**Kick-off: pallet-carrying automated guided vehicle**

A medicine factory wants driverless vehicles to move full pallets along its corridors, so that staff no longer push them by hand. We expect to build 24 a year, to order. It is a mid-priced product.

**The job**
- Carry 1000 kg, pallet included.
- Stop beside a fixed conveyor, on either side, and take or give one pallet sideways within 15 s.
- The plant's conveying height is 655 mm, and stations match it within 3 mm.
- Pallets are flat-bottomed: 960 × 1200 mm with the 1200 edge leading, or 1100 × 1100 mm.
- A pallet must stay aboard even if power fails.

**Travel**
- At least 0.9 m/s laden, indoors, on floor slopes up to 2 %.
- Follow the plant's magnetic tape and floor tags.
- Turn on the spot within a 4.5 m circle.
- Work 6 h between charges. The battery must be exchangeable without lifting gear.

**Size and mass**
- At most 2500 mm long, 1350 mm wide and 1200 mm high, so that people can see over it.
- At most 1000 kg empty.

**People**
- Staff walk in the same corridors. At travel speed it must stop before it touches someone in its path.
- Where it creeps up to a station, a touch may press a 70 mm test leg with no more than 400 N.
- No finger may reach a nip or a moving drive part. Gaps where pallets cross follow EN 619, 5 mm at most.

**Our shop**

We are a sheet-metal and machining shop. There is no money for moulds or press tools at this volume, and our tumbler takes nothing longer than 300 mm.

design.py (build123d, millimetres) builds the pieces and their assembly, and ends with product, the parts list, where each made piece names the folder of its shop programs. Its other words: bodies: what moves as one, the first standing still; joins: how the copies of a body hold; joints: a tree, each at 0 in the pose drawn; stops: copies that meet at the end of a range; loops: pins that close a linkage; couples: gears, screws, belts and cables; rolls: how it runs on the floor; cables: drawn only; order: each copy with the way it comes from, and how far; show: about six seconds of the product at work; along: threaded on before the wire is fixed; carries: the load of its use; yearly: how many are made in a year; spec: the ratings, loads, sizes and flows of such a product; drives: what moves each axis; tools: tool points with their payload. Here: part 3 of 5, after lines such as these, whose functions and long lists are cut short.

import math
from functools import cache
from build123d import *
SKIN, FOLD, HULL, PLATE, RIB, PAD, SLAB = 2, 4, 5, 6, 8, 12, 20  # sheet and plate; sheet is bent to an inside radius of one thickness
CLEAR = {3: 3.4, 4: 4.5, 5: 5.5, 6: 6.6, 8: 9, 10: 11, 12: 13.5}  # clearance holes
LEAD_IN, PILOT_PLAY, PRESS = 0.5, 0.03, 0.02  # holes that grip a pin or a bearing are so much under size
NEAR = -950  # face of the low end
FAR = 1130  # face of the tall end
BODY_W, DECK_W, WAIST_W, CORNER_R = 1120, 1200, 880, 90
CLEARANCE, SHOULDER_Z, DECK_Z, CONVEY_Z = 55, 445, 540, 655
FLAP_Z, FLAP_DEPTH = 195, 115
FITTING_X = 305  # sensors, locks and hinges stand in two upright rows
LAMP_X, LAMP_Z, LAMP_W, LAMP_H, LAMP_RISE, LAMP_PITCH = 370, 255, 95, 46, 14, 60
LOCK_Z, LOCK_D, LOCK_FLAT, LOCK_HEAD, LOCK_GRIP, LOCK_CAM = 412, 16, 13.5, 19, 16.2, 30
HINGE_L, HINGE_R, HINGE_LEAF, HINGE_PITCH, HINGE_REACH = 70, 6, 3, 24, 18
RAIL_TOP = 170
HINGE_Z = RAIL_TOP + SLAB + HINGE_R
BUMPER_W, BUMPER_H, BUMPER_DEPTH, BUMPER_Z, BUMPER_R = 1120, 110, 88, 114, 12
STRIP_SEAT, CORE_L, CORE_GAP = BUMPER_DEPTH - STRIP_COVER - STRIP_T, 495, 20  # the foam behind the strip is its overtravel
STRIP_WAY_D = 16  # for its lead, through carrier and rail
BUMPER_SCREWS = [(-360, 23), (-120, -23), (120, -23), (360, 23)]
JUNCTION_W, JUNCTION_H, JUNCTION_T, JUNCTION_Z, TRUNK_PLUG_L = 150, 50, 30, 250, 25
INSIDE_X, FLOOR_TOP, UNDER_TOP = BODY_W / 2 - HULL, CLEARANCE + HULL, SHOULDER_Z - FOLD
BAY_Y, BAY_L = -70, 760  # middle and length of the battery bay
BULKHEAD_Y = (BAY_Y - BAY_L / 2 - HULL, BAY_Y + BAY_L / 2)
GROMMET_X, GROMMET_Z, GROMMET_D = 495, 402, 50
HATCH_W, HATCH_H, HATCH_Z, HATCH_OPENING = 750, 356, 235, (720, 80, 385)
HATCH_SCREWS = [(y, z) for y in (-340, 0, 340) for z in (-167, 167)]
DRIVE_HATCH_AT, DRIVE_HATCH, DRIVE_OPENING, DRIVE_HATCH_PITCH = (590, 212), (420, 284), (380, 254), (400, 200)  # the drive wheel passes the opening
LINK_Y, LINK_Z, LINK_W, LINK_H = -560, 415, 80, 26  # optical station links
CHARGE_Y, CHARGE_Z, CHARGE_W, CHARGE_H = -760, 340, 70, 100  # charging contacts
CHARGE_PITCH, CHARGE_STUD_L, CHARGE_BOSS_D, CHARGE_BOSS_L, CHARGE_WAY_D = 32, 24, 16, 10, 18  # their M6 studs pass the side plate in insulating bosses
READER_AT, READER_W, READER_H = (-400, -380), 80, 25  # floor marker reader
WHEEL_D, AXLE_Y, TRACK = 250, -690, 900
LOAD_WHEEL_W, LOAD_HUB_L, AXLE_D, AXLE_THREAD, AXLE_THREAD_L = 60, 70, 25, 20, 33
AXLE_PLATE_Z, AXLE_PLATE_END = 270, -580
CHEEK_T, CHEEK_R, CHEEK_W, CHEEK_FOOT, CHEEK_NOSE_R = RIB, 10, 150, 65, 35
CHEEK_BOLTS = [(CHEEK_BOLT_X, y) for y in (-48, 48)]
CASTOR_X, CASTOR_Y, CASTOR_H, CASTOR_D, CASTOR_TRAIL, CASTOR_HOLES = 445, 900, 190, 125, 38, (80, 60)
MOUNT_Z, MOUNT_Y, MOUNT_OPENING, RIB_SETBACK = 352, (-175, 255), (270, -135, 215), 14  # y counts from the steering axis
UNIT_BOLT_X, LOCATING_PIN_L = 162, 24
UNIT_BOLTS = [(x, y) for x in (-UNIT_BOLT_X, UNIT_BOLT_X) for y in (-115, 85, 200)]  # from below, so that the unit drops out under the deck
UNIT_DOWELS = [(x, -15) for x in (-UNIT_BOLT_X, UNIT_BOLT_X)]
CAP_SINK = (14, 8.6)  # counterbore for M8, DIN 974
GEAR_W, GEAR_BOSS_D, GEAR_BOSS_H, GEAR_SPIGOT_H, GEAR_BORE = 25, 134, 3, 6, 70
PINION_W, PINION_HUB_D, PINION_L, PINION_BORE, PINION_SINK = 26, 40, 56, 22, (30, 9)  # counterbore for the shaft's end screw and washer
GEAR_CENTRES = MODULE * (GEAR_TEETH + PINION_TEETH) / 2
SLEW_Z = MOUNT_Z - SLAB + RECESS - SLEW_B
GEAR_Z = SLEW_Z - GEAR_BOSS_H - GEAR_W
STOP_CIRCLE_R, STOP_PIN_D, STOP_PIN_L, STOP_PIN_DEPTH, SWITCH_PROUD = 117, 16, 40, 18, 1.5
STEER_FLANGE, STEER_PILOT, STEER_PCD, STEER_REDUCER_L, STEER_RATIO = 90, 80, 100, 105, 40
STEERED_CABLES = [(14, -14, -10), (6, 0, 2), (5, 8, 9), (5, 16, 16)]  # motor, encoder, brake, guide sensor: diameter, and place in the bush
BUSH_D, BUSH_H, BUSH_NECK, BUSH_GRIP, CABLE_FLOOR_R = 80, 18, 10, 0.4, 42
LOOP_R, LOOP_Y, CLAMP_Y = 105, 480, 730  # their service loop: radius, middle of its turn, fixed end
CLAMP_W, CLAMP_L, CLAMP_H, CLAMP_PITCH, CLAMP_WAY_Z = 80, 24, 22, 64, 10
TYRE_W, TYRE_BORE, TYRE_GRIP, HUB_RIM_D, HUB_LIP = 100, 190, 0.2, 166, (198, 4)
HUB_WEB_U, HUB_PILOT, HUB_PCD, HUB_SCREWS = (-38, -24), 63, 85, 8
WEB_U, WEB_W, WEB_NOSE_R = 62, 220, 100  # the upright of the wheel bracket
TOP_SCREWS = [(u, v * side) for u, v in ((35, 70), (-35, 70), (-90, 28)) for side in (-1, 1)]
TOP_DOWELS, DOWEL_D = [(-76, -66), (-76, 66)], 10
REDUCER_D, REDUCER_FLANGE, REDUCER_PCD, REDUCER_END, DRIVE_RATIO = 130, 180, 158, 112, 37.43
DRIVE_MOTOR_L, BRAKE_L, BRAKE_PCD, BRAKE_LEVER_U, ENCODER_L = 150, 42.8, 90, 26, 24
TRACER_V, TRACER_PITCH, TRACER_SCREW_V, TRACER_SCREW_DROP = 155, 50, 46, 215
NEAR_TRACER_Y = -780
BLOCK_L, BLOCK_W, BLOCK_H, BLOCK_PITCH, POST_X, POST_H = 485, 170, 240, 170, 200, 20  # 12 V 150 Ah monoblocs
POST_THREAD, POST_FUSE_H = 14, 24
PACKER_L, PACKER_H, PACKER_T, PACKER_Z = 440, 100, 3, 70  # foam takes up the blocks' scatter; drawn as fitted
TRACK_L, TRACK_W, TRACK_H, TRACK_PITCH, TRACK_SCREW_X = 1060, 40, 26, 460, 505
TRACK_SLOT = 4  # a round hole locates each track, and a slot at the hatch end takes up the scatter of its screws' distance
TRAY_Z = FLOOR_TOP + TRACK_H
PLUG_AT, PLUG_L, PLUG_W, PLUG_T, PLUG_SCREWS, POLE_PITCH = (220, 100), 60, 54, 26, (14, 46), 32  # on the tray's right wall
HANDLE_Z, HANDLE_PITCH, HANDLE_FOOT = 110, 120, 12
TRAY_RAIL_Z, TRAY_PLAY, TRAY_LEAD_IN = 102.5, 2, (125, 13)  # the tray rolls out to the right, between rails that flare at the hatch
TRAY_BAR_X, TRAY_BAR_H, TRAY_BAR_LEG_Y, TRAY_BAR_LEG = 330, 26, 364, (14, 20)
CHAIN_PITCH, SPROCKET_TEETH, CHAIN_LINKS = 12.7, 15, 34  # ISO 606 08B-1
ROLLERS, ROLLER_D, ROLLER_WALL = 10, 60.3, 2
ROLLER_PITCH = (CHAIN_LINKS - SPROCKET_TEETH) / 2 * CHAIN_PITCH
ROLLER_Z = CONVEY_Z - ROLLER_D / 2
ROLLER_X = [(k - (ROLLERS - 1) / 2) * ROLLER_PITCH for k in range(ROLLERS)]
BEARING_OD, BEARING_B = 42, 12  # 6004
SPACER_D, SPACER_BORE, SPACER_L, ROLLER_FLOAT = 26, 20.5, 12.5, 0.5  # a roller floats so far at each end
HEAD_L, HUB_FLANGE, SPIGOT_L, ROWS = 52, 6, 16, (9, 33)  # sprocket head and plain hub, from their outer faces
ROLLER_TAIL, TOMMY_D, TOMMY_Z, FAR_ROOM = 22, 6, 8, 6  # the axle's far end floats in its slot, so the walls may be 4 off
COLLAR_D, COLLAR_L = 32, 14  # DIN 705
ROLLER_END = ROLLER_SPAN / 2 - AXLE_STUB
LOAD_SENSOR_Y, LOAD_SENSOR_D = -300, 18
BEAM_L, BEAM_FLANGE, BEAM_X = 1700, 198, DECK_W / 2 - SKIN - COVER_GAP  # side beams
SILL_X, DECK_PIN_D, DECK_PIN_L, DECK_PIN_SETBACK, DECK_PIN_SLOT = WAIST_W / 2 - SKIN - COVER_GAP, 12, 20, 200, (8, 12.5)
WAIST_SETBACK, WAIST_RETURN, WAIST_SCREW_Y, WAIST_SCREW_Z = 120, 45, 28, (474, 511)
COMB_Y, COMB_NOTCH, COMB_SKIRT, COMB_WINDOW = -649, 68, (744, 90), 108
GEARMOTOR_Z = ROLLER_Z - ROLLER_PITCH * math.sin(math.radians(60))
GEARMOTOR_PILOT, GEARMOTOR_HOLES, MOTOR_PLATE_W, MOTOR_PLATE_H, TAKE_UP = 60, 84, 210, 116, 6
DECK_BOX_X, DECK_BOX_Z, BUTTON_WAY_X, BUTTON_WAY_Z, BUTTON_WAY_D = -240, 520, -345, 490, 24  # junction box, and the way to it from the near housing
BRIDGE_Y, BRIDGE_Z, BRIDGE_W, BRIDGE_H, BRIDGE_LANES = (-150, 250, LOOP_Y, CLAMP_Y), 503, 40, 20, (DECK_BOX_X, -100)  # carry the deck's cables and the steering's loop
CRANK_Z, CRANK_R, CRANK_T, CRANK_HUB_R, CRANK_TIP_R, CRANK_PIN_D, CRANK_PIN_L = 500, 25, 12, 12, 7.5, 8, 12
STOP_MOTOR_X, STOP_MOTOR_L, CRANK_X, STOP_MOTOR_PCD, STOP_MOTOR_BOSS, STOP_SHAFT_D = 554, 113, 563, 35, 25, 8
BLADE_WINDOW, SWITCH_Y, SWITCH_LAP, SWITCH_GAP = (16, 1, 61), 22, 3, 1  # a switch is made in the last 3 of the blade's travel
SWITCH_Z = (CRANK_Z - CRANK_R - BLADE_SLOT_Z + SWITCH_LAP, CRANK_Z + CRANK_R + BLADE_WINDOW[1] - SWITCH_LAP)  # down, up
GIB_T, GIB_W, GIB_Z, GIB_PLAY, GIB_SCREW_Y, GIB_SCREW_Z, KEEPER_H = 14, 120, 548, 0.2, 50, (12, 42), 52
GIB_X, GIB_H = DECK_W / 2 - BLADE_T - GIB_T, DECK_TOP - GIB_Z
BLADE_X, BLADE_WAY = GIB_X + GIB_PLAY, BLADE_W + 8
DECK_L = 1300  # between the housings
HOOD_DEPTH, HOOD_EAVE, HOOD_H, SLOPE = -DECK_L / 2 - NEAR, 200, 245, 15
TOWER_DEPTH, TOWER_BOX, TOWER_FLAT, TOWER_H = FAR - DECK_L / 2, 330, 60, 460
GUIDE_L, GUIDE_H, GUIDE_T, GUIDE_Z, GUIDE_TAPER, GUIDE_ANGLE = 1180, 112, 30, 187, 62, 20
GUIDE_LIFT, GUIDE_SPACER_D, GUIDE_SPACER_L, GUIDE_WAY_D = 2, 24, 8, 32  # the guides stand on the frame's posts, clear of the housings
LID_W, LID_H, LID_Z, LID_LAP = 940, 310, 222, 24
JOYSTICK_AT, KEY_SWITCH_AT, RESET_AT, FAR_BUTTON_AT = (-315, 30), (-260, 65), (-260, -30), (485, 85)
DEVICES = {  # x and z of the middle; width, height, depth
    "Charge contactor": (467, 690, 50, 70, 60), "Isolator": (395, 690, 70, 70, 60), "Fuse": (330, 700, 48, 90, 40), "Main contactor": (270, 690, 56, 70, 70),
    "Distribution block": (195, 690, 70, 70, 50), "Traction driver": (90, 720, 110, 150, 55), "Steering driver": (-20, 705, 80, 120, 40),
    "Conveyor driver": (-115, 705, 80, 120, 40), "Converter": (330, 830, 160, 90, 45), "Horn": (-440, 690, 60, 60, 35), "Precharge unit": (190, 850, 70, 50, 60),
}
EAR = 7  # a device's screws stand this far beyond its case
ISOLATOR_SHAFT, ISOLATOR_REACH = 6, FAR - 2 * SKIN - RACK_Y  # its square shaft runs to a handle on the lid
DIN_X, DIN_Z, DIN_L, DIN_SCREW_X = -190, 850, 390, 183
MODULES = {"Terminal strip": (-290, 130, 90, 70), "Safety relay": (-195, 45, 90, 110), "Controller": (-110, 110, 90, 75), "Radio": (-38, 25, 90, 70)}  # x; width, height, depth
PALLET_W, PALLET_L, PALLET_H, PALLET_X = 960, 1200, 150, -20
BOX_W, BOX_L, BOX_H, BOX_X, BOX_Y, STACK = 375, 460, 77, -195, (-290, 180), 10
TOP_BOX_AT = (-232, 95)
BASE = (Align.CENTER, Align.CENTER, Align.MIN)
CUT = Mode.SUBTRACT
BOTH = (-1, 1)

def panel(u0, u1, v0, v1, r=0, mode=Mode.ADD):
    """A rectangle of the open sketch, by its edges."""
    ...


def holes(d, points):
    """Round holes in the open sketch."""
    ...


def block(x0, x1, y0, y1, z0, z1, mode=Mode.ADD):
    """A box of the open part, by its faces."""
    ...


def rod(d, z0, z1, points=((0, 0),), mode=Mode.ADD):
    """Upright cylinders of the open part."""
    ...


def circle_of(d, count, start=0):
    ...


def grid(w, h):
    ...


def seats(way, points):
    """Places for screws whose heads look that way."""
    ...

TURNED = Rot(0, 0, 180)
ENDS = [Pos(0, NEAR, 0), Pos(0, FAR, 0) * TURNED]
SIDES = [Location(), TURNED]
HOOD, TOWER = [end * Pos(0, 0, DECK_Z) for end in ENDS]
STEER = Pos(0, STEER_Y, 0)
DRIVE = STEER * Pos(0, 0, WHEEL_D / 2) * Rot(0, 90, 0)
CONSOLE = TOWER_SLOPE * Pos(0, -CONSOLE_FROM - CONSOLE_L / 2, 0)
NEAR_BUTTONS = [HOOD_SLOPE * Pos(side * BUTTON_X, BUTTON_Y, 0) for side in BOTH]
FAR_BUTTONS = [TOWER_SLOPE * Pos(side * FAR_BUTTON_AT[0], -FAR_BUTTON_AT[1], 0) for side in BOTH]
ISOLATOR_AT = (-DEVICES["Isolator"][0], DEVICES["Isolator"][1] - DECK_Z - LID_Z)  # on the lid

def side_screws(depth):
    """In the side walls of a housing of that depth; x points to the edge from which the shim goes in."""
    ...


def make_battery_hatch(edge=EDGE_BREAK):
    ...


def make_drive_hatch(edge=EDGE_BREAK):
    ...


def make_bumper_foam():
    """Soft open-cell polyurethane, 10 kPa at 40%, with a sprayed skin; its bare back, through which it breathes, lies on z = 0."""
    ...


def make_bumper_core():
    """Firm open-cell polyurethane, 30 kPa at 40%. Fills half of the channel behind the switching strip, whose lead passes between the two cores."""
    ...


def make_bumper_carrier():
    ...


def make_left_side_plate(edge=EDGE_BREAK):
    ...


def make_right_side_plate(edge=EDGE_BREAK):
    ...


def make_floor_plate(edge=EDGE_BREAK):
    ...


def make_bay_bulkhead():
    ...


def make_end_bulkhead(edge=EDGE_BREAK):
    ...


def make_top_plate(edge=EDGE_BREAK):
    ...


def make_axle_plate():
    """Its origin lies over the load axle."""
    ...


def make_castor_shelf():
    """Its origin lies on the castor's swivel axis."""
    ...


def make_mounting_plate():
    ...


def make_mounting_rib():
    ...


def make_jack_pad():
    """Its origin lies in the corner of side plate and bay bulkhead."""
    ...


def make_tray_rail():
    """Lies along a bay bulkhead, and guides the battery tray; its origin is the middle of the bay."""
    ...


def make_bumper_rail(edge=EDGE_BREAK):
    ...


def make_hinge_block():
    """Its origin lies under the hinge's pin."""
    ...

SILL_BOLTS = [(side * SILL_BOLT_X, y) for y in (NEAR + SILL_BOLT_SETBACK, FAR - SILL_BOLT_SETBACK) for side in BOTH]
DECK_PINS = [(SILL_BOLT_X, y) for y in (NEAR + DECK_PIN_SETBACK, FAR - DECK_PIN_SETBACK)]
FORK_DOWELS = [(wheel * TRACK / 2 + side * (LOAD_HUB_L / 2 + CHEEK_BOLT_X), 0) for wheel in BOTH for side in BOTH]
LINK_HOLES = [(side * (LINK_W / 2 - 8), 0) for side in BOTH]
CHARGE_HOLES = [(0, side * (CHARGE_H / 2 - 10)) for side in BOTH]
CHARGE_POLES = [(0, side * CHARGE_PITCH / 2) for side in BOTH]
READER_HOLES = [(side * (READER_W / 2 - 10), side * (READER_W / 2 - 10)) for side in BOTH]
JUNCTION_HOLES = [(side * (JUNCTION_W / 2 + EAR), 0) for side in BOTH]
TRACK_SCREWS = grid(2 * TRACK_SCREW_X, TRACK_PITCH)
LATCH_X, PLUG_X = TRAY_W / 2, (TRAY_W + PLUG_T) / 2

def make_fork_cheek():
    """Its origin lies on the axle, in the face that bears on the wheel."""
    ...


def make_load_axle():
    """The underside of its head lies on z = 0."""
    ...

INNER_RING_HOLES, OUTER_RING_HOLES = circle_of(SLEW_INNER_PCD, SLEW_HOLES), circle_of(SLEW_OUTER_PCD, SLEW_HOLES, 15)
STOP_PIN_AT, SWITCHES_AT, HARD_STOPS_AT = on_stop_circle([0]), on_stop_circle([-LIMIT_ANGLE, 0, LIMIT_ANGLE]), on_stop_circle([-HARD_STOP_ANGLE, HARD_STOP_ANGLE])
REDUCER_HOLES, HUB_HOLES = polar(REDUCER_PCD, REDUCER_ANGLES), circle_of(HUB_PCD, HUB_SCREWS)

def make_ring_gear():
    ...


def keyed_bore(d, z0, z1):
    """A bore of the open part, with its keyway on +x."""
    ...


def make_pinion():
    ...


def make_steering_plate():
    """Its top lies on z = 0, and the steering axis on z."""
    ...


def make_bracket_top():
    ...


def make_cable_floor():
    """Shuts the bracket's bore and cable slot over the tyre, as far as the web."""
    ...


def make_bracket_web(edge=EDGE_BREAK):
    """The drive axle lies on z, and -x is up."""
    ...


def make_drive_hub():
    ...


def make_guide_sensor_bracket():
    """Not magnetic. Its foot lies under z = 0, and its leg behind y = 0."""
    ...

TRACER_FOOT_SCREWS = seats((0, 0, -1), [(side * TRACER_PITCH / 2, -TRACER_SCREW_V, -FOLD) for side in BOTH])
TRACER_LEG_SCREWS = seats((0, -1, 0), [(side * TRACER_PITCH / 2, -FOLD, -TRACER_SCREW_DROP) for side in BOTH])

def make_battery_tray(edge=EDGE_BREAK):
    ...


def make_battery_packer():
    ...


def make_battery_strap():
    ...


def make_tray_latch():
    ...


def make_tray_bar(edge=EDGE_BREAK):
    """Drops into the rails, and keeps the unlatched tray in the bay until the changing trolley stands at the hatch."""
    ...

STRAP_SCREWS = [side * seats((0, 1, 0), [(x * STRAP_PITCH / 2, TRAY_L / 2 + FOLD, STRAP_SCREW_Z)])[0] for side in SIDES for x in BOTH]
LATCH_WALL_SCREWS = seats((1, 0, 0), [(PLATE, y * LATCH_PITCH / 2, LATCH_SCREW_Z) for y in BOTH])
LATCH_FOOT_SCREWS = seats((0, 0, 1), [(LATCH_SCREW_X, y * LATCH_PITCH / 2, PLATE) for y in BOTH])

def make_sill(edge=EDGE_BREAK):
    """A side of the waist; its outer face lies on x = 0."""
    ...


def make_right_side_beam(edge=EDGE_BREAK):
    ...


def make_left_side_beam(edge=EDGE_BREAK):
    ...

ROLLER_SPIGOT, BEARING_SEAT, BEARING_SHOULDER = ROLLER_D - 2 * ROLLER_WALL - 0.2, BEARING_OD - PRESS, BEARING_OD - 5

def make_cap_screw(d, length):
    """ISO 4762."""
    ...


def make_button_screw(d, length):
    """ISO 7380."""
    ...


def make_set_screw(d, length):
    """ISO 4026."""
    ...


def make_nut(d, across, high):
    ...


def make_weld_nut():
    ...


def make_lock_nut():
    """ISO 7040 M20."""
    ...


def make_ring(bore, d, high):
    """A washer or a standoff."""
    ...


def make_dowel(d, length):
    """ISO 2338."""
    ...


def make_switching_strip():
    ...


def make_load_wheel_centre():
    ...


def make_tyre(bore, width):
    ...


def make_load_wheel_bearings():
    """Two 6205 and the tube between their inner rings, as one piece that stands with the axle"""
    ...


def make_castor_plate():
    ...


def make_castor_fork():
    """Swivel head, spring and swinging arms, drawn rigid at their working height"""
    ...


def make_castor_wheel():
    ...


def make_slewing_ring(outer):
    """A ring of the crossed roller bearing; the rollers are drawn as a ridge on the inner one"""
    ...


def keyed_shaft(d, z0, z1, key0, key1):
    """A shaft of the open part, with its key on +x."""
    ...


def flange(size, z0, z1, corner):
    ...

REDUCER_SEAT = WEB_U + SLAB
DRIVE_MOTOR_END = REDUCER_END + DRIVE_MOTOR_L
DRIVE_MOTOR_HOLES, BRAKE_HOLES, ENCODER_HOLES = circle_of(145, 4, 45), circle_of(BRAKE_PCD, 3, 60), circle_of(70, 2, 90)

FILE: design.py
def make_wheel_reducer_case():
    with BuildPart() as case:
        rod(REDUCER_D - 0.03, -10, REDUCER_SEAT)
        chamfer(case.edges().group_by(Axis.Z)[0], 1)
        rod(REDUCER_FLANGE, REDUCER_SEAT, REDUCER_SEAT + 12)
        flange(130, REDUCER_SEAT + 12, REDUCER_END, 8)
        rod(100.1, -10, 41, mode=CUT)
        rod(108.1, 9.9, 30.1, mode=CUT)  # the output's taper rollers
        rod(34.1, 41, REDUCER_END, mode=CUT)
        rod(42.1, 49.9, 58.1, mode=CUT)  # the input's bearing
        rod(110, REDUCER_END - 6, REDUCER_END, mode=CUT)
        rod(CLEAR[8], REDUCER_SEAT, REDUCER_SEAT + 12, REDUCER_HOLES, CUT)
        rod(8, REDUCER_END - 18, REDUCER_END, DRIVE_MOTOR_HOLES, CUT)
    return case.part


def make_wheel_reducer_output():
    face = HUB_WEB_U[1]
    with BuildPart() as output:
        rod(HUB_PILOT - 0.03, face - 7, face)
        chamfer(output.edges().group_by(Axis.Z)[0], LEAD_IN)
        rod(110, face, -11)
        rod(100, -11, 40)
        rod(108, 10, 30)
        rod(10, face, face + 20, HUB_HOLES, CUT)
    return output.part


def make_wheel_reducer_input():
    with BuildPart() as sun:
        rod(34, 40.5, REDUCER_END - 7)
        rod(42, 50, 58)
        keyed_bore(22, 60, REDUCER_END)
    return sun.part


def make_traction_motor():
    """130 mm servo frame; its terminal box is on -x."""
    with BuildPart() as motor:
        flange(130, REDUCER_END, REDUCER_END + 12, 8)
        rod(109.97, REDUCER_END - 5, REDUCER_END)
        rod(126, REDUCER_END + 12, DRIVE_MOTOR_END)
        block(-92, -55, -30, 30, REDUCER_END + 45, REDUCER_END + 115)
        rod(72, REDUCER_END + 22, DRIVE_MOTOR_END - 22, mode=CUT)
        rod(25.1, REDUCER_END - 5, DRIVE_MOTOR_END, mode=CUT)
        rod(CLEAR[8], REDUCER_END, REDUCER_END + 12, DRIVE_MOTOR_HOLES, CUT)
        rod(5, DRIVE_MOTOR_END - 14, DRIVE_MOTOR_END, BRAKE_HOLES, CUT)
    return motor.part


def make_traction_rotor():
    with BuildPart() as rotor:
        keyed_shaft(22, 62, REDUCER_END - 6, 66, 100)
        rod(25, REDUCER_END - 6, DRIVE_MOTOR_END)
        rod(70.8, REDUCER_END + 22.1, DRIVE_MOTOR_END - 22.1)
        rod(13.98, DRIVE_MOTOR_END, DRIVE_MOTOR_END + BRAKE_L + ENCODER_L - 4)
        block(0, 9, -2.49, 2.49, DRIVE_MOTOR_END + 2, DRIVE_MOTOR_END + 18)
    return rotor.part


def make_brake_body():
    """Coil, springs and armature plate; it stands on three sleeves."""
    with BuildPart() as body:
        rod(103, 13.2, BRAKE_L)
        rod(102, 7.05, 13)
        rod(9, 0, 14, BRAKE_HOLES)
        block(-10, 10, -61, -50, 13.2, BRAKE_LEVER_U - 6.2)  # microswitch, which the lever's yoke holds made while it is at rest
        rod(31, 0, BRAKE_L, mode=CUT)
        rod(5.3, 0, BRAKE_L, BRAKE_HOLES, CUT)
        rod(3, BRAKE_L - 8, BRAKE_L, ENCODER_HOLES, CUT)
        with Locations(*[seats((side, 0, 0), [(side * 51.5, 0, BRAKE_LEVER_U)])[0] for side in BOTH]):
            Hole(3.05, 3.1)  # for the lever's pins
    return body.part


def make_brake_lever():
    """Hand release: a yoke on two pins along x, which lifts the armature plate and latches; its cams are inside the brake"""
    with BuildPart() as lever:
        rod(116, -6, 6)
        rod(110, -6, 6, mode=CUT)
        block(-60, 60, 6, 60, -6, 6, CUT)
        for side in BOTH:
            with Locations(*seats((side, 0, 0), [(side * 48.5, 0, 0)])):
                Cylinder(3, 8, align=BASE)
        with Locations(*seats((0, -1, 0), [(0, -56, 0)])):
            Cylinder(4, 60, align=BASE)
        with Locations((0, -120, 0)):
            Sphere(10)
    return lever.part


def make_brake_disc():
    with BuildPart() as disc:
        rod(79, 0.05, 7)
        rod(30, 0.05, 20)
        rod(14, 0, 20, mode=CUT)
        block(0, 9.3, -2.5, 2.5, 0, 20, CUT)
    return disc.part


ENCODER_SET_SCREW = seats((1, 0, 0), [(11, 0, 5)])[0]


def make_encoder_case():
    with BuildPart() as case:
        rod(58, 0, ENCODER_L)
        with BuildSketch():
            SlotOverall(80, 14, rotation=90)
            holes(CLEAR[3], ENCODER_HOLES)
        extrude(amount=2)
        rod(22.1, 0, ENCODER_L - 2, mode=CUT)
        rod(46.2, 9.9, 12.1, mode=CUT)
        with Locations(ENCODER_SET_SCREW * Pos(0, 0, 18)):
            Hole(2, 20)
    return case.part


def make_encoder_disc():
    with BuildPart() as disc:
        rod(22, 0.5, ENCODER_L - 3)
        rod(46, 10, 12)
        rod(14, 0, ENCODER_L, mode=CUT)
        with Locations(ENCODER_SET_SCREW):
            Hole(1.5, 6)
    return disc.part


STEER_MOTOR_HOLES, STEER_MOTOR_END = circle_of(70, 4, 45), STEER_REDUCER_L + 135


def make_steering_reducer_case():
    with BuildPart() as case:
        rod(STEER_PILOT - 0.03, -10, 0)
        chamfer(case.edges().group_by(Axis.Z)[0], LEAD_IN)
        flange(STEER_FLANGE, 0, 10, 8)
        rod(86, 10, STEER_REDUCER_L - 20)
        flange(62, STEER_REDUCER_L - 20, STEER_REDUCER_L, 4)
        rod(30.1, -10, STEER_REDUCER_L, mode=CUT)
        rod(60.1, 0.9, 46, mode=CUT)
        rod(36.1, 54.9, 63.1, mode=CUT)
        rod(50, STEER_REDUCER_L - 4, STEER_REDUCER_L, mode=CUT)
        rod(CLEAR[6], 0, 10, circle_of(STEER_PCD, 4, 45), CUT)
        rod(5, STEER_REDUCER_L - 12, STEER_REDUCER_L, STEER_MOTOR_HOLES, CUT)
    return case.part


def make_steering_reducer_output():
    with BuildPart() as output:
        keyed_shaft(PINION_BORE, -58, -12, -54, -18)
        rod(8, -58, -39, mode=CUT)  # DIN 332 DS M8
        rod(30, -12, 1)
        rod(60, 1, 45.9)
    return output.part


def make_steering_reducer_input():
    with BuildPart() as sun:
        rod(30, 46.5, STEER_REDUCER_L - 5)
        rod(36, 55, 63)
        rod(14, 72, STEER_REDUCER_L, mode=CUT)
        block(0, 9.3, -2.5, 2.5, 72, STEER_REDUCER_L, CUT)
    return sun.part


def make_steering_motor():
    """60 mm servo frame, with its encoder under the end cap."""
    with BuildPart() as motor:
        flange(60, STEER_REDUCER_L, STEER_REDUCER_L + 7, 4)
        rod(49.97, STEER_REDUCER_L - 3, STEER_REDUCER_L)
        rod(60, STEER_REDUCER_L + 7, STEER_MOTOR_END - 30)
        rod(54, STEER_MOTOR_END - 30, STEER_MOTOR_END)
        block(-52, 52, -9, 9, STEER_MOTOR_END - 55, STEER_MOTOR_END - 33)  # sockets for power and encoder
        rod(33, STEER_REDUCER_L + 15, STEER_MOTOR_END - 45, mode=CUT)
        rod(15.1, STEER_REDUCER_L - 3, STEER_MOTOR_END - 8, mode=CUT)
        rod(CLEAR[5], STEER_REDUCER_L, STEER_REDUCER_L + 7, STEER_MOTOR_HOLES, CUT)
    return motor.part


def make_steering_rotor():
    with BuildPart() as rotor:
        rod(13.98, STEER_REDUCER_L - 30, STEER_REDUCER_L - 4)
        block(0, 9, -2.49, 2.49, STEER_REDUCER_L - 27, STEER_REDUCER_L - 7)
        rod(15, STEER_REDUCER_L - 4, STEER_MOTOR_END - 10)
        rod(32, STEER_REDUCER_L + 15.1, STEER_MOTOR_END - 45.1)
    return rotor.part


@cache
def make_barrel_sensor(d, length, nut_z):
    """A threaded sensor that looks along -z from z = 0, with its lock nut."""
    with BuildPart() as sensor:
        rod(d, 0, length)
        with Locations((0, 0, nut_z)):
            add(make_nut(d - 1, 1.5 * d, 4))
    return sensor.part


def make_load_sensor():
    with BuildPart() as sensor:
        rod(LOAD_SENSOR_D + 6, 0, 3)
        rod(LOAD_SENSOR_D, -50, 0)
    return sensor.part


CHAIN_R = CHAIN_PITCH / 2 / math.sin(math.pi / SPROCKET_TEETH)
CHAIN_ROLLER = 8.51


def twin_teeth():
    """Two rows of 08B teeth on the open part, with a gap on +x."""
    for row in ROWS:
        with BuildSketch(Plane.XY.offset(row)) as teeth:
            Circle(33)
            with PolarLocations(CHAIN_R, SPROCKET_TEETH):
                Circle(CHAIN_ROLLER / 2 + 0.06, mode=CUT)
                Polygon((-1.7, -3.9), (4, -6.4), (4, 6.4), (-1.7, 3.9), align=None, mode=CUT)
        extrude(teeth.sketch, amount=3.6, both=True)


def make_sprocket_head():
    with BuildPart() as head:
        twin_teeth()
        rod(47, 0, HEAD_L - 8)
        rod(ROLLER_D, HEAD_L - 8, HEAD_L)
        rod(ROLLER_SPIGOT, HEAD_L, HEAD_L + SPIGOT_L)
        rod(BEARING_SHOULDER, 0, HEAD_L + SPIGOT_L, mode=CUT)
        rod(BEARING_SEAT, 0, BEARING_B, mode=CUT)
    return head.part


GEARMOTOR_FACE = ROLLER_END + COMB_Y + 2 * PLATE
SPROCKET_SCREW_Z = 48


def make_motor_sprocket():
    with BuildPart() as sprocket:
        twin_teeth()
        rod(47, 0, HEAD_L + 6)
        keyed_bore(20, 0, HEAD_L + 6)
        with Locations(*seats((-1, 0, 0), [(-23.5, 0, SPROCKET_SCREW_Z)])):
            Hole(3, 16)
    return sprocket.part


@cache
def make_chain():
    """One closed loop round two sprockets, the second on +x; a pin stands on top of the first."""
    run, wrap, step = ROLLER_PITCH / CHAIN_PITCH, SPROCKET_TEETH / 2, 360 / SPROCKET_TEETH
    half = [Vector(k * CHAIN_PITCH, CHAIN_R) if k < run else Vector(ROLLER_PITCH, 0) + Vector(0, CHAIN_R).rotate(Axis.Z, (run - k) * step) for k in range(round(run + wrap))]
    pins = half + [Vector(ROLLER_PITCH, 0) - p for p in half]
    links = [Location((p + q) / 2, (0, 0, math.degrees(math.atan2(q.Y - p.Y, q.X - p.X)))) for p, q in zip(pins, pins[1:] + pins[:1])]
    with BuildPart() as chain:
        for side in BOTH:
            for first, z, height in ((0, 3.9, 11.8), (1, 5.65, 11)):  # inner and outer plates
                with BuildSketch(Plane.XY.offset(side * z)):
                    with Locations(*links[first::2]):
                        SlotCenterToCenter(CHAIN_PITCH, height)
                extrude(amount=side * 1.75)
        rod(CHAIN_ROLLER, -3.9, 3.9, [(p.X, p.Y) for p in pins])
    return chain.part


def make_gearmotor_case():
    """Gearhead, motor and brake; the shaft comes out along -z."""
    with BuildPart() as case:
        flange(110, 0, 95, 10)
        rod(GEARMOTOR_PILOT, -4, 0)
        rod(102, 95, 200)
        rod(90, 200, 245)
        rod(25.1, -4, 60, mode=CUT)
        rod(40.1, 9.9, 50.1, mode=CUT)
        rod(8, 0, 16, grid(GEARMOTOR_HOLES, GEARMOTOR_HOLES), CUT)
    return case.part


def make_gearmotor_shaft():
    with BuildPart() as shaft:
        keyed_shaft(20, -66, -16, -62, -20)
        rod(25, -16, 59)
        rod(40, 10, 50)
    return shaft.part


def make_stop_motor():
    with BuildPart() as motor:
        rod(42, -50, 0)
        rod(41.8, -STOP_MOTOR_L, -50)
        rod(STOP_MOTOR_BOSS, 0, 2.5)
        rod(8.2, -8, 2.5, mode=CUT)
        rod(4, -8, 0, circle_of(STOP_MOTOR_PCD, 4, 45), CUT)
    return motor.part


def make_stop_motor_shaft():
    with BuildPart() as shaft:
        rod(7.98, -8, 20)
        block(3, 5, -4, 4, 6, 20, CUT)
    return shaft.part

# Bought parts: supply, sensors and controls


POSTS = [(side * POST_X, 0) for side in BOTH]


def make_battery():
    """Its plus post is on +x."""
    with BuildPart() as battery:
        with BuildSketch():
            RectangleRounded(BLOCK_L, BLOCK_W, 8)
        extrude(amount=BLOCK_H)
        for edge in (0, BLOCK_H):
            chamfer(battery.edges().filter_by_position(Axis.Z, edge - 0.1, edge + 0.1), 4)
        rod(22, BLOCK_H, BLOCK_H + POST_H, POSTS)
        rod(8, BLOCK_H + POST_H - POST_THREAD, BLOCK_H + POST_H, POSTS, CUT)
        rod(26, BLOCK_H, BLOCK_H + 6, [(side * x, 45) for side in BOTH for x in (55, 105, 155)])
    return battery.part


def make_battery_fuse():
    """Screws into the plus post."""
    with BuildPart() as fuse:
        with BuildSketch():
            RegularPolygon(11, 6, major_radius=False)
        extrude(amount=POST_FUSE_H)
        rod(8, 2 - POST_THREAD, 0)
    return fuse.part


def make_roller_track():
    with BuildPart() as track:
        block(-TRACK_L / 2, TRACK_L / 2, -TRACK_W / 2, TRACK_W / 2, 0, TRACK_H - 4)
        block(-TRACK_L / 2, TRACK_L / 2, 3 - TRACK_W / 2, TRACK_W / 2 - 3, 3, TRACK_H, CUT)
        with Locations((0, 0, TRACK_H - 10)):
            with GridLocations(60, 0, 17, 1):
                Cylinder(10, TRACK_W - 6, rotation=(90, 0, 0))
        with BuildSketch():
            with Locations((-TRACK_SCREW_X, 0)):
                Circle(CLEAR[5] / 2)
            with Locations((TRACK_SCREW_X, 0)):
                SlotCenterToCenter(TRACK_SLOT, CLEAR[5])
        extrude(amount=3, mode=CUT)
    return track.part


def make_battery_plug(fixed):
    """The half on the tray reaches along +x; the vehicle's half, on its leads, reaches along -x and has a pull."""
    with BuildPart() as plug:
        way = 1 if fixed else -1
        block(0, way * PLUG_L, -PLUG_W / 2, PLUG_W / 2, 0 if fixed else 0.5, PLUG_T)
        for side in BOTH:
            block(0, 18, side * 9, side * 22, 6, 19, CUT if fixed else Mode.ADD)
        if fixed:
            rod(CLEAR[5], 0, PLUG_T, [(x, 0) for x in PLUG_SCREWS], CUT)
        else:
            block(-PLUG_L, 12 - PLUG_L, -PLUG_W / 2, PLUG_W / 2, PLUG_T, PLUG_T + 36)
            block(-PLUG_L, 12 - PLUG_L, 6 - PLUG_W / 2, PLUG_W / 2 - 6, PLUG_T, PLUG_T + 27, CUT)
    return plug.part


def make_tray_handle():
    half, feet = HANDLE_PITCH / 2, [(side * HANDLE_PITCH / 2, 0) for side in BOTH]
    with BuildPart() as handle:
        with BuildSketch(Plane.XZ) as bow:
            panel(-half - 12, half + 12, 0, 44)
            fillet(bow.vertices().group_by(Axis.Y)[-1], 16)
            panel(12 - half, half - 12, -30, 30, 10, CUT)
        extrude(amount=11, both=True)
        rod(CLEAR[6], 0, HANDLE_FOOT, feet, CUT)
        rod(11, HANDLE_FOOT, 44, feet, CUT)
    return handle.part


def make_flat_unit(w, h, t, screws, d):
    """A potted sensor or contact block with counterbored holes."""
    with BuildPart() as unit:
        with BuildSketch():
            RectangleRounded(w, h, 4)
        extrude(amount=t)
        chamfer(unit.edges().group_by(Axis.Z)[-1], 1)
        rod(CLEAR[d], 0, t, screws, CUT)
        rod(2 * d, 5, t, screws, CUT)
    return unit.part


def make_charging_block():
    with BuildPart() as pad:
        add(make_flat_unit(CHARGE_W, CHARGE_H, 11, CHARGE_HOLES, 5))
        rod(CHARGE_BOSS_D, -CHARGE_BOSS_L, 0, CHARGE_POLES)
        with Locations(*CHARGE_BARS):
            add(make_charging_bar(), mode=CUT)
    return pad.part


CHARGE_BAR_Z = 9
CHARGE_BARS = [Pos(*pole, CHARGE_BAR_Z) for pole in CHARGE_POLES]


def make_charging_bar():
    seat = -CHARGE_BAR_Z - CHARGE_BOSS_L
    with BuildPart() as bar:
        with BuildSketch():
            RectangleRounded(CHARGE_W - 10, 20, 4)
        extrude(amount=4)
        rod(6, -CHARGE_BAR_Z - CHARGE_STUD_L, 0)  # terminal stud
        rod(10, seat - 3, seat)  # the lead's lug lies on this collar
    return bar.part


def make_guide_sensor():
    with BuildPart() as sensor:
        block(-90, 90, 0, 25, -22, 22)
        with Locations(*seats((0, 1, 0), [(side * TRACER_PITCH / 2, 0, 0) for side in BOTH])):
            Hole(2.5, 10)
    return sensor.part


def make_grommet(hole, wall):
    """Snap-in type: its tapered lip is pushed through the panel."""
    r = hole / 2
    with BuildPart() as grommet:
        with BuildSketch(Plane.XZ):
            Polygon((r - 4, -3), (r - 1, -3), (r + 1, 0), (r, 0), (r, wall), (r + 4, wall), (r + 4, wall + 2.5), (r - 4, wall + 2.5), align=None)
        revolve(axis=Axis.Z)
    return grommet.part


def make_cable_bush():
    """Grips the steered cables; its neck is pressed into the ring gear, whose top lies on z = 0."""
    with BuildPart() as bush:
        rod(GEAR_BORE + BUSH_GRIP, -BUSH_NECK, 0)
        rod(BUSH_D, 0, BUSH_H)
        rod(GEAR_BORE - 10, -BUSH_NECK, 4, mode=CUT)
        for d, x, y in STEERED_CABLES:
            rod(d, 0, BUSH_H, [(x, y)], CUT)
    return bush.part


CLAMP_INSERTS = [(side * CLAMP_PITCH / 2, 0) for side in BOTH]


def make_cable_clamp():
    """Its two halves are drawn as one"""
    with BuildPart() as clamp:
        with BuildSketch(Plane.XZ):
            panel(-CLAMP_W / 2, CLAMP_W / 2, 0, CLAMP_H)
            for d, x, _ in STEERED_CABLES:
                holes(d, [(-x, CLAMP_WAY_Z)])
        extrude(amount=CLAMP_L / 2, both=True)
        rod(CLEAR[5], 0, CLAMP_WAY_Z, CLAMP_INSERTS, CUT)
        rod(5, CLAMP_WAY_Z, CLAMP_H, CLAMP_INSERTS, CUT)
    return clamp.part


TRUNK_PLUG = seats((0, 1, 0), [(0, JUNCTION_H / 2, JUNCTION_T / 2)])[0]


def make_junction_box():
    with BuildPart() as box:
        block(-JUNCTION_W / 2, JUNCTION_W / 2, -JUNCTION_H / 2, JUNCTION_H / 2, 0, JUNCTION_T)
        block(-JUNCTION_W / 2 - 2 * EAR, JUNCTION_W / 2 + 2 * EAR, -8, 8, 0, 2)
        rod(CLEAR[4], 0, 2, JUNCTION_HOLES, CUT)
        rod(11, JUNCTION_T - 3, JUNCTION_T, [(x, y) for x in range(-60, 61, 24) for y in (-12, 12)], CUT)  # keyed M12 sockets
        with Locations(TRUNK_PLUG):
            Cylinder(13, TRUNK_PLUG_L, align=BASE)  # keyed M23 socket with the trunk's plug
    return box.part


def make_device(name):
    """A cased unit with two ears."""
    w, h, depth = DEVICES[name][2:]
    with BuildPart() as device:
        block(-w / 2, w / 2, -h / 2, h / 2, 0, depth)
        fillet(device.edges().filter_by(Axis.Z), 3)
        block(-10, 10, -h / 2 - 2 * EAR, h / 2 + 2 * EAR, 0, 2)
        rod(CLEAR[4], 0, 2, [(0, side * (h / 2 + EAR)) for side in BOTH], CUT)
        if "driver" in name or name == "Converter":
            with Locations((0, 10, depth)):
                with GridLocations(10, 0, int(w / 10) - 1, 1):
                    Box(5, h - 30, 16, mode=CUT)  # cooling fins
        elif name == "Isolator":
            rod(40, depth, depth + 8)
            block(-ISOLATOR_SHAFT / 2, ISOLATOR_SHAFT / 2, -ISOLATOR_SHAFT / 2, ISOLATOR_SHAFT / 2, depth + 8, ISOLATOR_REACH)
        elif name == "Horn":
            rod(44, depth - 10, depth, mode=CUT)
        else:
            rod(13, depth, depth + 8, [(0, side * (h / 2 - 12)) for side in BOTH])
    return device.part


def make_din_rail():
    """IEC 60715, 35 x 7.5."""
    with BuildPart() as rail:
        block(-DIN_L / 2, DIN_L / 2, -13.5, 13.5, 0, 7.5)
        block(-DIN_L / 2, DIN_L / 2, -17.5, 17.5, 6.5, 7.5)
        block(-DIN_L / 2, DIN_L / 2, -12.5, 12.5, 1, 7.5, CUT)
        rod(CLEAR[4], 0, 1, [(side * DIN_SCREW_X, 0) for side in BOTH], CUT)
    return rail.part


def make_module(name):
    """A unit that clips on the rail."""
    w, h, depth = MODULES[name][1:]
    with BuildPart() as module:
        block(-w / 2, w / 2, -h / 2, h / 2, 4, depth)
        block(-w / 2, w / 2, -17.5, 17.5, 6.5, 7.5, CUT)
        block(-w / 2, w / 2, -15.5, 15.5, 4, 6.5, CUT)
        with Locations((0, 0, depth)):
            with GridLocations(10, h - 14, int(w / 10), 2):
                Box(7, 8, 8, mode=CUT)  # plug-in terminals
    return module.part


# Places
FACING = Rot(90, 0, 0)  # z looks out of an end face
INWARD = Rot(-90, 0, 0)
OUTWARD = Plane.YZ.location  # z looks along +x
OVER = Rot(180, 0, 0)
BAY = Pos(0, BAY_Y, 0)
BATTERY = BAY * Pos(0, 0, TRAY_Z)
BLOCKS = [BATTERY * Pos(0, (k - 1.5) * BLOCK_PITCH, FOLD) * SIDES[k % 2] for k in range(4)]  # every second one is turned, so that each link joins minus to plus
LATCHES = [BAY * side * Pos(LATCH_X, 0, FLOOR_TOP) for side in SIDES]
TRAY_FACE = BATTERY * Pos(LATCH_X, 0, 0) * OUTWARD
PLUG, HANDLE = TRAY_FACE * Pos(*PLUG_AT) * TURNED, TRAY_FACE * Pos(0, HANDLE_Z)
DRIVE_HATCHES = [Pos(0, *DRIVE_HATCH_AT) * side * Pos(BODY_W / 2, 0, 0) * OUTWARD for side in SIDES]
JACK_PADS = [BAY * Pos(x * INSIDE_X, y * (BAY_L / 2 + HULL), CLEARANCE) * Rot(0, 0, 90 * k) for k, (x, y) in enumerate(((-1, 1), (1, 1), (1, -1), (-1, -1)))]
HATCHES = [BAY * side * Pos(BODY_W / 2, 0, HATCH_Z) * OUTWARD for side in SIDES]
LINKS = [Pos(0, LINK_Y, LINK_Z) * side * Pos(BODY_W / 2, 0, 0) * OUTWARD for side in SIDES]
CHARGER = Pos(BODY_W / 2, CHARGE_Y, CHARGE_Z) * OUTWARD
READER = Pos(*READER_AT, CLEARANCE) * OVER * Rot(0, 0, 90)
JUNCTIONS = [end * Pos(0, FLAP_DEPTH, JUNCTION_Z) * FACING for end in ENDS] + [Pos(DECK_BOX_X, COMB_Y + PLATE, DECK_BOX_Z) * INWARD]
BUMPERS = [end * Pos(0, 0, BUMPER_Z) * FACING for end in ENDS]
FITTINGS = [end * Pos(side * FITTING_X, 0, 0) for end in ENDS for side in BOTH]
HINGES = [at * Pos(0, 0, HINGE_Z) for at in FITTINGS]
LOCKS = [at * Pos(0, 0, LOCK_Z) * FACING for at in FITTINGS]
LAMPS = [end * Pos(side * LAMP_X, 0, LAMP_Z) * FACING for end in ENDS for side in BOTH]
LOAD_AXLES = [Pos(0, AXLE_Y, WHEEL_D / 2) * side * Pos(TRACK / 2, 0, 0) for side in SIDES]
CHEEKS = [axle * side * Pos(LOAD_HUB_L / 2, 0, 0) for axle in LOAD_AXLES for side in SIDES]
CHEEK_FACE = LOAD_HUB_L / 2 + CHEEK_T
CASTORS = [Pos(side * CASTOR_X, CASTOR_Y, CASTOR_H) for side in (1, -1)]
CASTOR_WHEELS = [at * Pos(0, -CASTOR_TRAIL, CASTOR_D / 2 - CASTOR_H) * OUTWARD for at in CASTORS]
STEER_PLATE = STEER * Pos(0, 0, MOUNT_Z)
STEER_DRIVE = STEER_PLATE * Pos(0, GEAR_CENTRES, 0)
PINION = STEER_DRIVE * Pos(0, 0, -12 - PINION_L)
GEAR = STEER * Pos(0, 0, GEAR_Z)
BUSH = GEAR * Pos(0, 0, GEAR_W + GEAR_BOSS_H + GEAR_SPIGOT_H)
CLAMP_BRIDGE = Pos(0, CLAMP_Y, BRIDGE_Z)
BRAKE = DRIVE * Pos(0, 0, DRIVE_MOTOR_END)
BRAKE_LEVER = BRAKE * Pos(0, 0, BRAKE_LEVER_U)
ENCODER = BRAKE * Pos(0, 0, BRAKE_L)
TRACERS = [STEER * Pos(0, TRACER_V, GEAR_Z - SLAB), Pos(0, NEAR_TRACER_Y, AXLE_PLATE_Z) * TURNED]
STRIP_X = [(a + b) / 2 for a, b in zip(ROLLER_X, ROLLER_X[1:])]
SENSOR_X = STRIP_X[::4]
CHAIN_PLANE = Pos(0, -ROLLER_END, ROLLER_Z) * INWARD
SHAFTS = [Vector(x, 0) for x in ROLLER_X]
SHAFTS.insert(ROLLERS // 2, Vector(0, ROLLER_Z - GEARMOTOR_Z))  # the gearmotor stands in the middle of the chain of loops
HALF_TOOTH = 180 / SPROCKET_TEETH
SPROCKETS = [CHAIN_PLANE * Pos(at) * Rot(0, 0, 90 + k % 2 * HALF_TOOTH) for k, at in enumerate(SHAFTS)]
MOTOR_SPROCKET, HEADS = SPROCKETS[ROLLERS // 2], SPROCKETS[:ROLLERS // 2] + SPROCKETS[ROLLERS // 2 + 1:]
GEARMOTOR = CHAIN_PLANE * Pos(0, ROLLER_Z - GEARMOTOR_Z, GEARMOTOR_FACE)
ROLLER_ENDS = [Pos(x, 0, ROLLER_Z) * side * Pos(0, room - ROLLER_END, 0) * INWARD for x in ROLLER_X for side, room in zip(SIDES, (0, FAR_ROOM))]
COLLARS = [end * Pos(0, 0, -ROLLER_FLOAT - COLLAR_L) for end in ROLLER_ENDS[1::2]]
BEAMS = [side * Pos(BEAM_X, 0, DECK_Z) for side in SIDES]
GIBS = [side * Pos(GIB_X, 0, GIB_Z) for side in SIDES]
STOP_DRIVES = [side * Pos(STOP_MOTOR_X, 0, CRANK_Z) * Rot(0, 90, 0) for side in SIDES]
CRANKS = [at * Pos(0, 0, CRANK_X - STOP_MOTOR_X) for at in STOP_DRIVES]
STOP_BRACKETS = [side * Pos(STOP_MOTOR_X + FOLD, 0, DECK_Z) for side in SIDES]
STOP_SWITCHES = [side * seats((-1, 0, 0), [(BLADE_X - SWITCH_GAP, SWITCH_Y, z)])[0] for side in SIDES for z in SWITCH_Z]
SWITCH_NUT_Z = BLADE_X - SWITCH_GAP - STOP_MOTOR_X
WAISTS = [end * Pos(0, WAIST_SETBACK, SHOULDER_Z) for end in ENDS]
WAIST_SCREWS = [waist * Plane((side * WAIST_W / 2, WAIST_SCREW_Y, z - SHOULDER_Z), x_dir=(0, 1, 0), z_dir=(side, 0, 0)).location for waist in WAISTS for side in BOTH for z in WAIST_SCREW_Z]
SIDE_SCREWS = [HOOD * at for at in side_screws(HOOD_DEPTH)] + [TOWER * at for at in side_screws(TOWER_DEPTH)]
GUIDES = [side * Pos(0, GUIDE_LIFT - DECK_L / 2, DECK_Z + GUIDE_Z) * INWARD for side in SIDES]
BUTTONS = [HOOD * at for at in NEAR_BUTTONS] + [TOWER * at for at in FAR_BUTTONS]
PANEL = TOWER * CONSOLE * Pos(0, 0, SKIN)
SWITCHES = [PANEL * Pos(*at) for at in (JOYSTICK_AT, KEY_SWITCH_AT, RESET_AT)]
LID = TOWER * Pos(0, 0, LID_Z) * FACING
ISOLATOR_HANDLE = LID * Pos(*ISOLATOR_AT, SKIN)
BOXES = [Pos(BOX_X, y, CONVEY_Z + PALLET_H + k * BOX_H) for y in BOX_Y for k in range(STACK)] + [Pos(*TOP_BOX_AT, CONVEY_Z + PALLET_H + STACK * BOX_H)]


def chain_place(k):
    """Loop k joins shafts k and k + 1, in the rows by turns, and is turned over where its pins would miss the gaps."""
    way = SHAFTS[k + 1] - SHAFTS[k]
    angle = round(math.degrees(math.atan2(way.Y, way.X)))
    return CHAIN_PLANE * Pos(SHAFTS[k]) * Pos(0, 0, ROWS[k % 2]) * Rot(0, 0, angle) * Rot(180 * (round(angle / HALF_TOOTH + k) % 2), 0, 0)


def at_each(frames, points, z=0, turn=Location()):
    """The points of each frame, at that height."""
    return [frame * Pos(x, y, z) * turn for frame in frames for x, y in points]


def within(frames, places):
    return [frame * place for frame in frames for place in places]


def copies(piece, places):
    return [place * piece for place in places]


HINGE_ROW = [(k * HINGE_PITCH, HINGE_REACH) for k in (-1, 0, 1)]

if __name__ == "__main__":
    assembly = Compound(children=[
        Pos(-BODY_W / 2, 0, 0) * make_left_side_plate(),  # Left side plate-1
        Pos(INSIDE_X, 0, 0) * make_right_side_plate(),  # Right side plate-1
        BAY * Pos(0, 0, CLEARANCE) * make_floor_plate(),  # Floor plate-1
        *copies(make_bay_bulkhead(), [Pos(0, y, 0) for y in BULKHEAD_Y]),  # Bay bulkhead
        *copies(make_end_bulkhead(), within(ENDS, [Pos(0, FLAP_DEPTH, 0)])),  # End bulkhead
        Pos(0, 0, UNDER_TOP) * make_top_plate(),  # Top plate-1
        *copies(make_weld_nut(), at_each([Location()], SILL_BOLTS, UNDER_TOP, OVER)),  # Weld nut
        *copies(make_dowel(DECK_PIN_D, DECK_PIN_L), at_each([Location()], DECK_PINS, UNDER_TOP)),  # Deck pin
        Pos(0, AXLE_Y, AXLE_PLATE_Z) * make_axle_plate(),  # Axle plate-1
        *copies(make_castor_shelf(), [at * Pos(0, 0, PAD / 2) * Rot(0, 180 * k, 0) for k, at in enumerate(CASTORS)]),  # Castor shelf
        STEER_PLATE * make_mounting_plate(),  # Mounting plate-1
        *copies(make_mounting_rib(), at_each([STEER_PLATE], [(0, MOUNT_Y[0] + RIB_SETBACK), (0, MOUNT_Y[1] - RIB_SETBACK)], PAD)),  # Mounting rib
        *copies(make_jack_pad(), JACK_PADS),  # Jack pad
        *copies(make_tray_rail(), [BAY * Pos(0, 0, TRAY_RAIL_Z) * turn for turn in (Location(), OVER)]),  # Tray rail
        *copies(make_dowel(DOWEL_D, LOCATING_PIN_L), at_each([Pos(0, AXLE_Y, AXLE_PLATE_Z)], FORK_DOWELS, PAD - LOCATING_PIN_L)),  # Fork dowel
        *copies(make_dowel(DOWEL_D, LOCATING_PIN_L), at_each([STEER_PLATE], UNIT_DOWELS, PAD - LOCATING_PIN_L)),  # Unit dowel
        *copies(make_bumper_rail(), ENDS),  # Bumper rail
        *copies(make_hinge_block(), within(FITTINGS, [Pos(0, 0, RAIL_TOP)])),  # Hinge block
        *copies(make_grommet(GROMMET_D, HULL), at_each([Location()], [(side * GROMMET_X, y) for y in BULKHEAD_Y for side in BOTH] + [(PLUG_X, BULKHEAD_Y[1])], GROMMET_Z, INWARD)),  # Grommet
        *copies(make_bumper_foam(), BUMPERS),  # Bumper foam
        *copies(make_switching_strip(), within(BUMPERS, [Pos(0, 0, STRIP_SEAT)])),  # Switching strip
        *copies(make_bumper_core(), within(BUMPERS, [side * Pos(CORE_GAP / 2, 0, PLATE) for side in SIDES])),  # Bumper core
        *copies(make_bumper_carrier(), BUMPERS),  # Bumper carrier
        *copies(make_grommet(STRIP_WAY_D, PLATE + FOLD), within(BUMPERS, [Pos(0, 0, PLATE) * OVER])),  # Bumper grommet
        *copies(make_cap_screw(6, 10), at_each(BUMPERS, BUMPER_SCREWS, -FOLD, OVER)),  # Bumper screw
        *copies(make_fork_cheek(), CHEEKS),  # Fork cheek
        *copies(make_cap_screw(12, 20), at_each(CHEEKS, CHEEK_BOLTS, AXLE_PLATE_Z - WHEEL_D / 2 - CHEEK_T, OVER)),  # Fork bolt
        *copies(make_load_wheel_centre(), within(LOAD_AXLES, [OUTWARD])),  # Load wheel centre
        *copies(make_tyre(224, LOAD_WHEEL_W), within(LOAD_AXLES, [OUTWARD])),  # Load wheel tread
        *copies(make_load_wheel_bearings(), within(LOAD_AXLES, [OUTWARD])),  # Load wheel bearings
        *copies(make_load_axle(), within(LOAD_AXLES, [OUTWARD * Pos(0, 0, -CHEEK_FACE)])),  # Load axle
        *copies(make_ring(21, 37, 3), within(LOAD_AXLES, [OUTWARD * Pos(0, 0, CHEEK_FACE)])),  # Axle washer
        *copies(make_lock_nut(), within(LOAD_AXLES, [OUTWARD * Pos(0, 0, CHEEK_FACE + 3)])),  # Axle nut
        *copies(make_castor_plate(), CASTORS),  # Castor plate
        *copies(make_castor_fork(), CASTORS),  # Castor fork
        *copies(make_castor_wheel(), CASTOR_WHEELS),  # Castor wheel
        *copies(make_cap_screw(8, 16), at_each(CASTORS, grid(*CASTOR_HOLES), -5, OVER)),  # Castor screw
        STEER_PLATE * make_steering_plate(),  # Steering plate-1
        *copies(make_cap_screw(10, 30), at_each([STEER_PLATE], UNIT_BOLTS, -SLAB, OVER)),  # Unit bolt
        STEER * Pos(0, 0, SLEW_Z) * make_slewing_ring(outer=True),  # Slewing outer ring-1
        STEER * Pos(0, 0, SLEW_Z) * make_slewing_ring(outer=False),  # Slewing inner ring-1
        *copies(make_cap_screw(8, 30), at_each([STEER], OUTER_RING_HOLES, SLEW_Z + CAP_SINK[1], OVER)),  # Slewing screw
        GEAR * make_ring_gear(),  # Ring gear-1
        *copies(make_cap_screw(8, 35), at_each([GEAR], INNER_RING_HOLES, CAP_SINK[1], OVER)),  # Gear screw
        *copies(make_dowel(STOP_PIN_D, STOP_PIN_L), at_each([GEAR], STOP_PIN_AT, GEAR_W - STOP_PIN_DEPTH)),  # Steering stop pin
        *copies(make_cap_screw(10, 20), at_each([STEER_PLATE], HARD_STOPS_AT, -SLAB, OVER)),  # Steering stop screw
        *copies(make_barrel_sensor(12, 50, SLAB + SWITCH_PROUD), at_each([STEER_PLATE], SWITCHES_AT, -SLAB - SWITCH_PROUD)),  # Steering switch
        STEER_DRIVE * make_steering_reducer_case(),  # Steering reducer case-1
        STEER_DRIVE * make_steering_reducer_output(),  # Steering reducer output-1
        STEER_DRIVE * make_steering_reducer_input(),  # Steering reducer input-1
        *copies(make_cap_screw(6, 25), at_each([STEER_DRIVE], circle_of(STEER_PCD, 4, 45), 10)),  # Steering reducer screw
        STEER_DRIVE * make_steering_motor(),  # Steering motor-1
        STEER_DRIVE * make_steering_rotor(),  # Steering rotor-1
        *copies(make_cap_screw(5, 16), at_each([STEER_DRIVE], STEER_MOTOR_HOLES, STEER_REDUCER_L + 7)),  # Steering motor screw
        PINION * make_pinion(),  # Pinion-1
        PINION * Pos(0, 0, PINION_SINK[1]) * OVER * make_ring(9, 28, 3),  # Pinion washer-1
        PINION * Pos(0, 0, PINION_SINK[1] - 3) * OVER * make_button_screw(8, 20),  # Pinion screw-1
        BUSH * make_cable_bush(),  # Cable bush-1
        GEAR * make_bracket_top(),  # Bracket top-1
        DRIVE * Pos(0, 0, WEB_U) * make_bracket_web(),  # Bracket web-1
        GEAR * Pos(0, 0, -SLAB) * make_cable_floor(),  # Cable floor-1
        *copies(make_dowel(DOWEL_D, 30), at_each([GEAR], TOP_DOWELS, -15)),  # Bracket dowel
        *copies(make_cap_screw(10, 40), at_each([GEAR], TOP_SCREWS, -SLAB, OVER)),  # Bracket screw
        DRIVE * make_wheel_reducer_case(),  # Wheel reducer case-1
        DRIVE * make_wheel_reducer_output(),  # Wheel reducer output-1
        DRIVE * make_wheel_reducer_input(),  # Wheel reducer input-1
        *copies(make_cap_screw(8, 30), at_each([DRIVE], REDUCER_HOLES, REDUCER_SEAT + 12)),  # Wheel reducer screw
        DRIVE * make_traction_motor(),  # Traction motor-1
        DRIVE * make_traction_rotor(),  # Traction rotor-1
        *copies(make_cap_screw(8, 25), at_each([DRIVE], DRIVE_MOTOR_HOLES, REDUCER_END + 12)),  # Traction motor screw
        BRAKE * make_brake_body(),  # Brake body-1
        BRAKE * make_brake_disc(),  # Brake disc-1
        BRAKE_LEVER * make_brake_lever(),  # Brake lever-1
        *copies(make_cap_screw(5, 55), at_each([BRAKE], BRAKE_HOLES, BRAKE_L)),  # Brake screw
        ENCODER * make_encoder_case(),  # Encoder case-1
        ENCODER * make_encoder_disc(),  # Encoder disc-1
        *copies(make_cap_screw(3, 8), at_each([ENCODER], ENCODER_HOLES, 2)),  # Encoder screw
        ENCODER * ENCODER_SET_SCREW * Pos(0, 0, -1) * make_set_screw(3, 3),  # Encoder set screw-1
        DRIVE * make_drive_hub(),  # Drive hub-1
        DRIVE * make_tyre(TYRE_BORE, TYRE_W),  # Drive tyre-1
        *copies(make_cap_screw(10, 30), at_each([DRIVE], HUB_HOLES, HUB_WEB_U[0], OVER)),  # Hub screw
        *copies(make_guide_sensor_bracket(), TRACERS),  # Guide sensor bracket
        *copies(make_guide_sensor(), within(TRACERS, [Pos(0, 0, -TRACER_SCREW_DROP)])),  # Guide sensor
        *copies(make_cap_screw(5, 12), within(TRACERS, TRACER_LEG_SCREWS)),  # Guide sensor screw
        *copies(make_cap_screw(6, 16), within(TRACERS, TRACER_FOOT_SCREWS)),  # Guide bracket screw

        READER * make_flat_unit(READER_W, READER_W, READER_H, READER_HOLES, 5),  # Marker reader-1
        *copies(make_cap_screw(5, 10), at_each([READER], READER_HOLES, 5)),  # Reader screw
        *copies(make_flat_unit(LINK_W, LINK_H, 10, LINK_HOLES, 4), LINKS),  # Station link
        *copies(make_cap_screw(4, 10), at_each(LINKS, LINK_HOLES, 5)),  # Link screw
        CHARGER * make_charging_block(),  # Charging block-1
        *copies(make_charging_bar(), within([CHARGER], CHARGE_BARS)),  # Charging bar
        *copies(make_cap_screw(5, 10), at_each([CHARGER], CHARGE_HOLES, 5)),  # Charging screw
        *copies(make_junction_box(), JUNCTIONS),  # Junction box
        *copies(make_cap_screw(4, 8), at_each(JUNCTIONS, JUNCTION_HOLES, 2)),  # Junction screw
        *copies(make_roller_track(), at_each([BAY], [(0, side * TRACK_PITCH / 2) for side in BOTH], FLOOR_TOP)),  # Roller track
        *copies(make_cap_screw(5, 8), at_each([BAY], TRACK_SCREWS, FLOOR_TOP + 3)),  # Track screw
        BATTERY * make_battery_tray(),  # Battery tray-1
        *copies(make_battery_packer(), [BATTERY * Rot(0, 0, 90 * k) * Pos(reach, 0, PACKER_Z) * OUTWARD for k, reach in enumerate((BLOCK_L / 2, 2 * BLOCK_PITCH) * 2)]),  # Battery packer
        *copies(make_battery(), BLOCKS),  # Battery
        BLOCKS[0] * Pos(POST_X, 0, BLOCK_H + POST_H) * make_battery_fuse(),  # Battery fuse-1
        BATTERY * make_battery_strap(),  # Battery strap-1
        *copies(make_button_screw(4, 8), within([BATTERY], STRAP_SCREWS)),  # Strap screw
        *copies(make_tray_latch(), LATCHES),  # Tray latch
        *copies(make_cap_screw(5, 12), within(LATCHES, LATCH_FOOT_SCREWS)),  # Latch screw
        *copies(make_cap_screw(4, 10), within(LATCHES, LATCH_WALL_SCREWS)),  # Tray screw
        PLUG * make_battery_plug(fixed=True),  # Battery socket-1
        PLUG * make_battery_plug(fixed=False),  # Battery plug-1
        *copies(make_cap_screw(5, 30), at_each([PLUG], [(x, 0) for x in PLUG_SCREWS], PLUG_T)),  # Socket screw
        HANDLE * make_tray_handle(),  # Tray handle-1
        *copies(make_cap_screw(6, 16), at_each([HANDLE], [(side * HANDLE_PITCH / 2, 0) for side in BOTH], HANDLE_FOOT)),  # Handle screw
        BAY * Pos(TRAY_BAR_X, 0, TRAY_RAIL_Z + HULL / 2) * make_tray_bar(),  # Tray bar-1
        *copies(make_battery_hatch(), HATCHES),  # Battery hatch
        *copies(make_drive_hatch(), DRIVE_HATCHES),  # Drive hatch
        *copies(make_button_screw(5, 8), at_each(HATCHES, HATCH_SCREWS, SKIN) + at_each(DRIVE_HATCHES, grid(*DRIVE_HATCH_PITCH), SKIN)),  # Hatch screw
        *copies(make_sill(), [Pos(0, (NEAR + FAR) / 2, SHOULDER_Z) * side * Pos(SILL_X, 0, 0) for side in SIDES]),  # Sill
        *copies(make_cap_screw(12, 20), at_each([Location()], SILL_BOLTS, SHOULDER_Z + FOLD)),  # Sill bolt
        BEAMS[0] * make_right_side_beam(),  # Right side beam-1
        BEAMS[1] * make_left_side_beam(),  # Left side beam-1
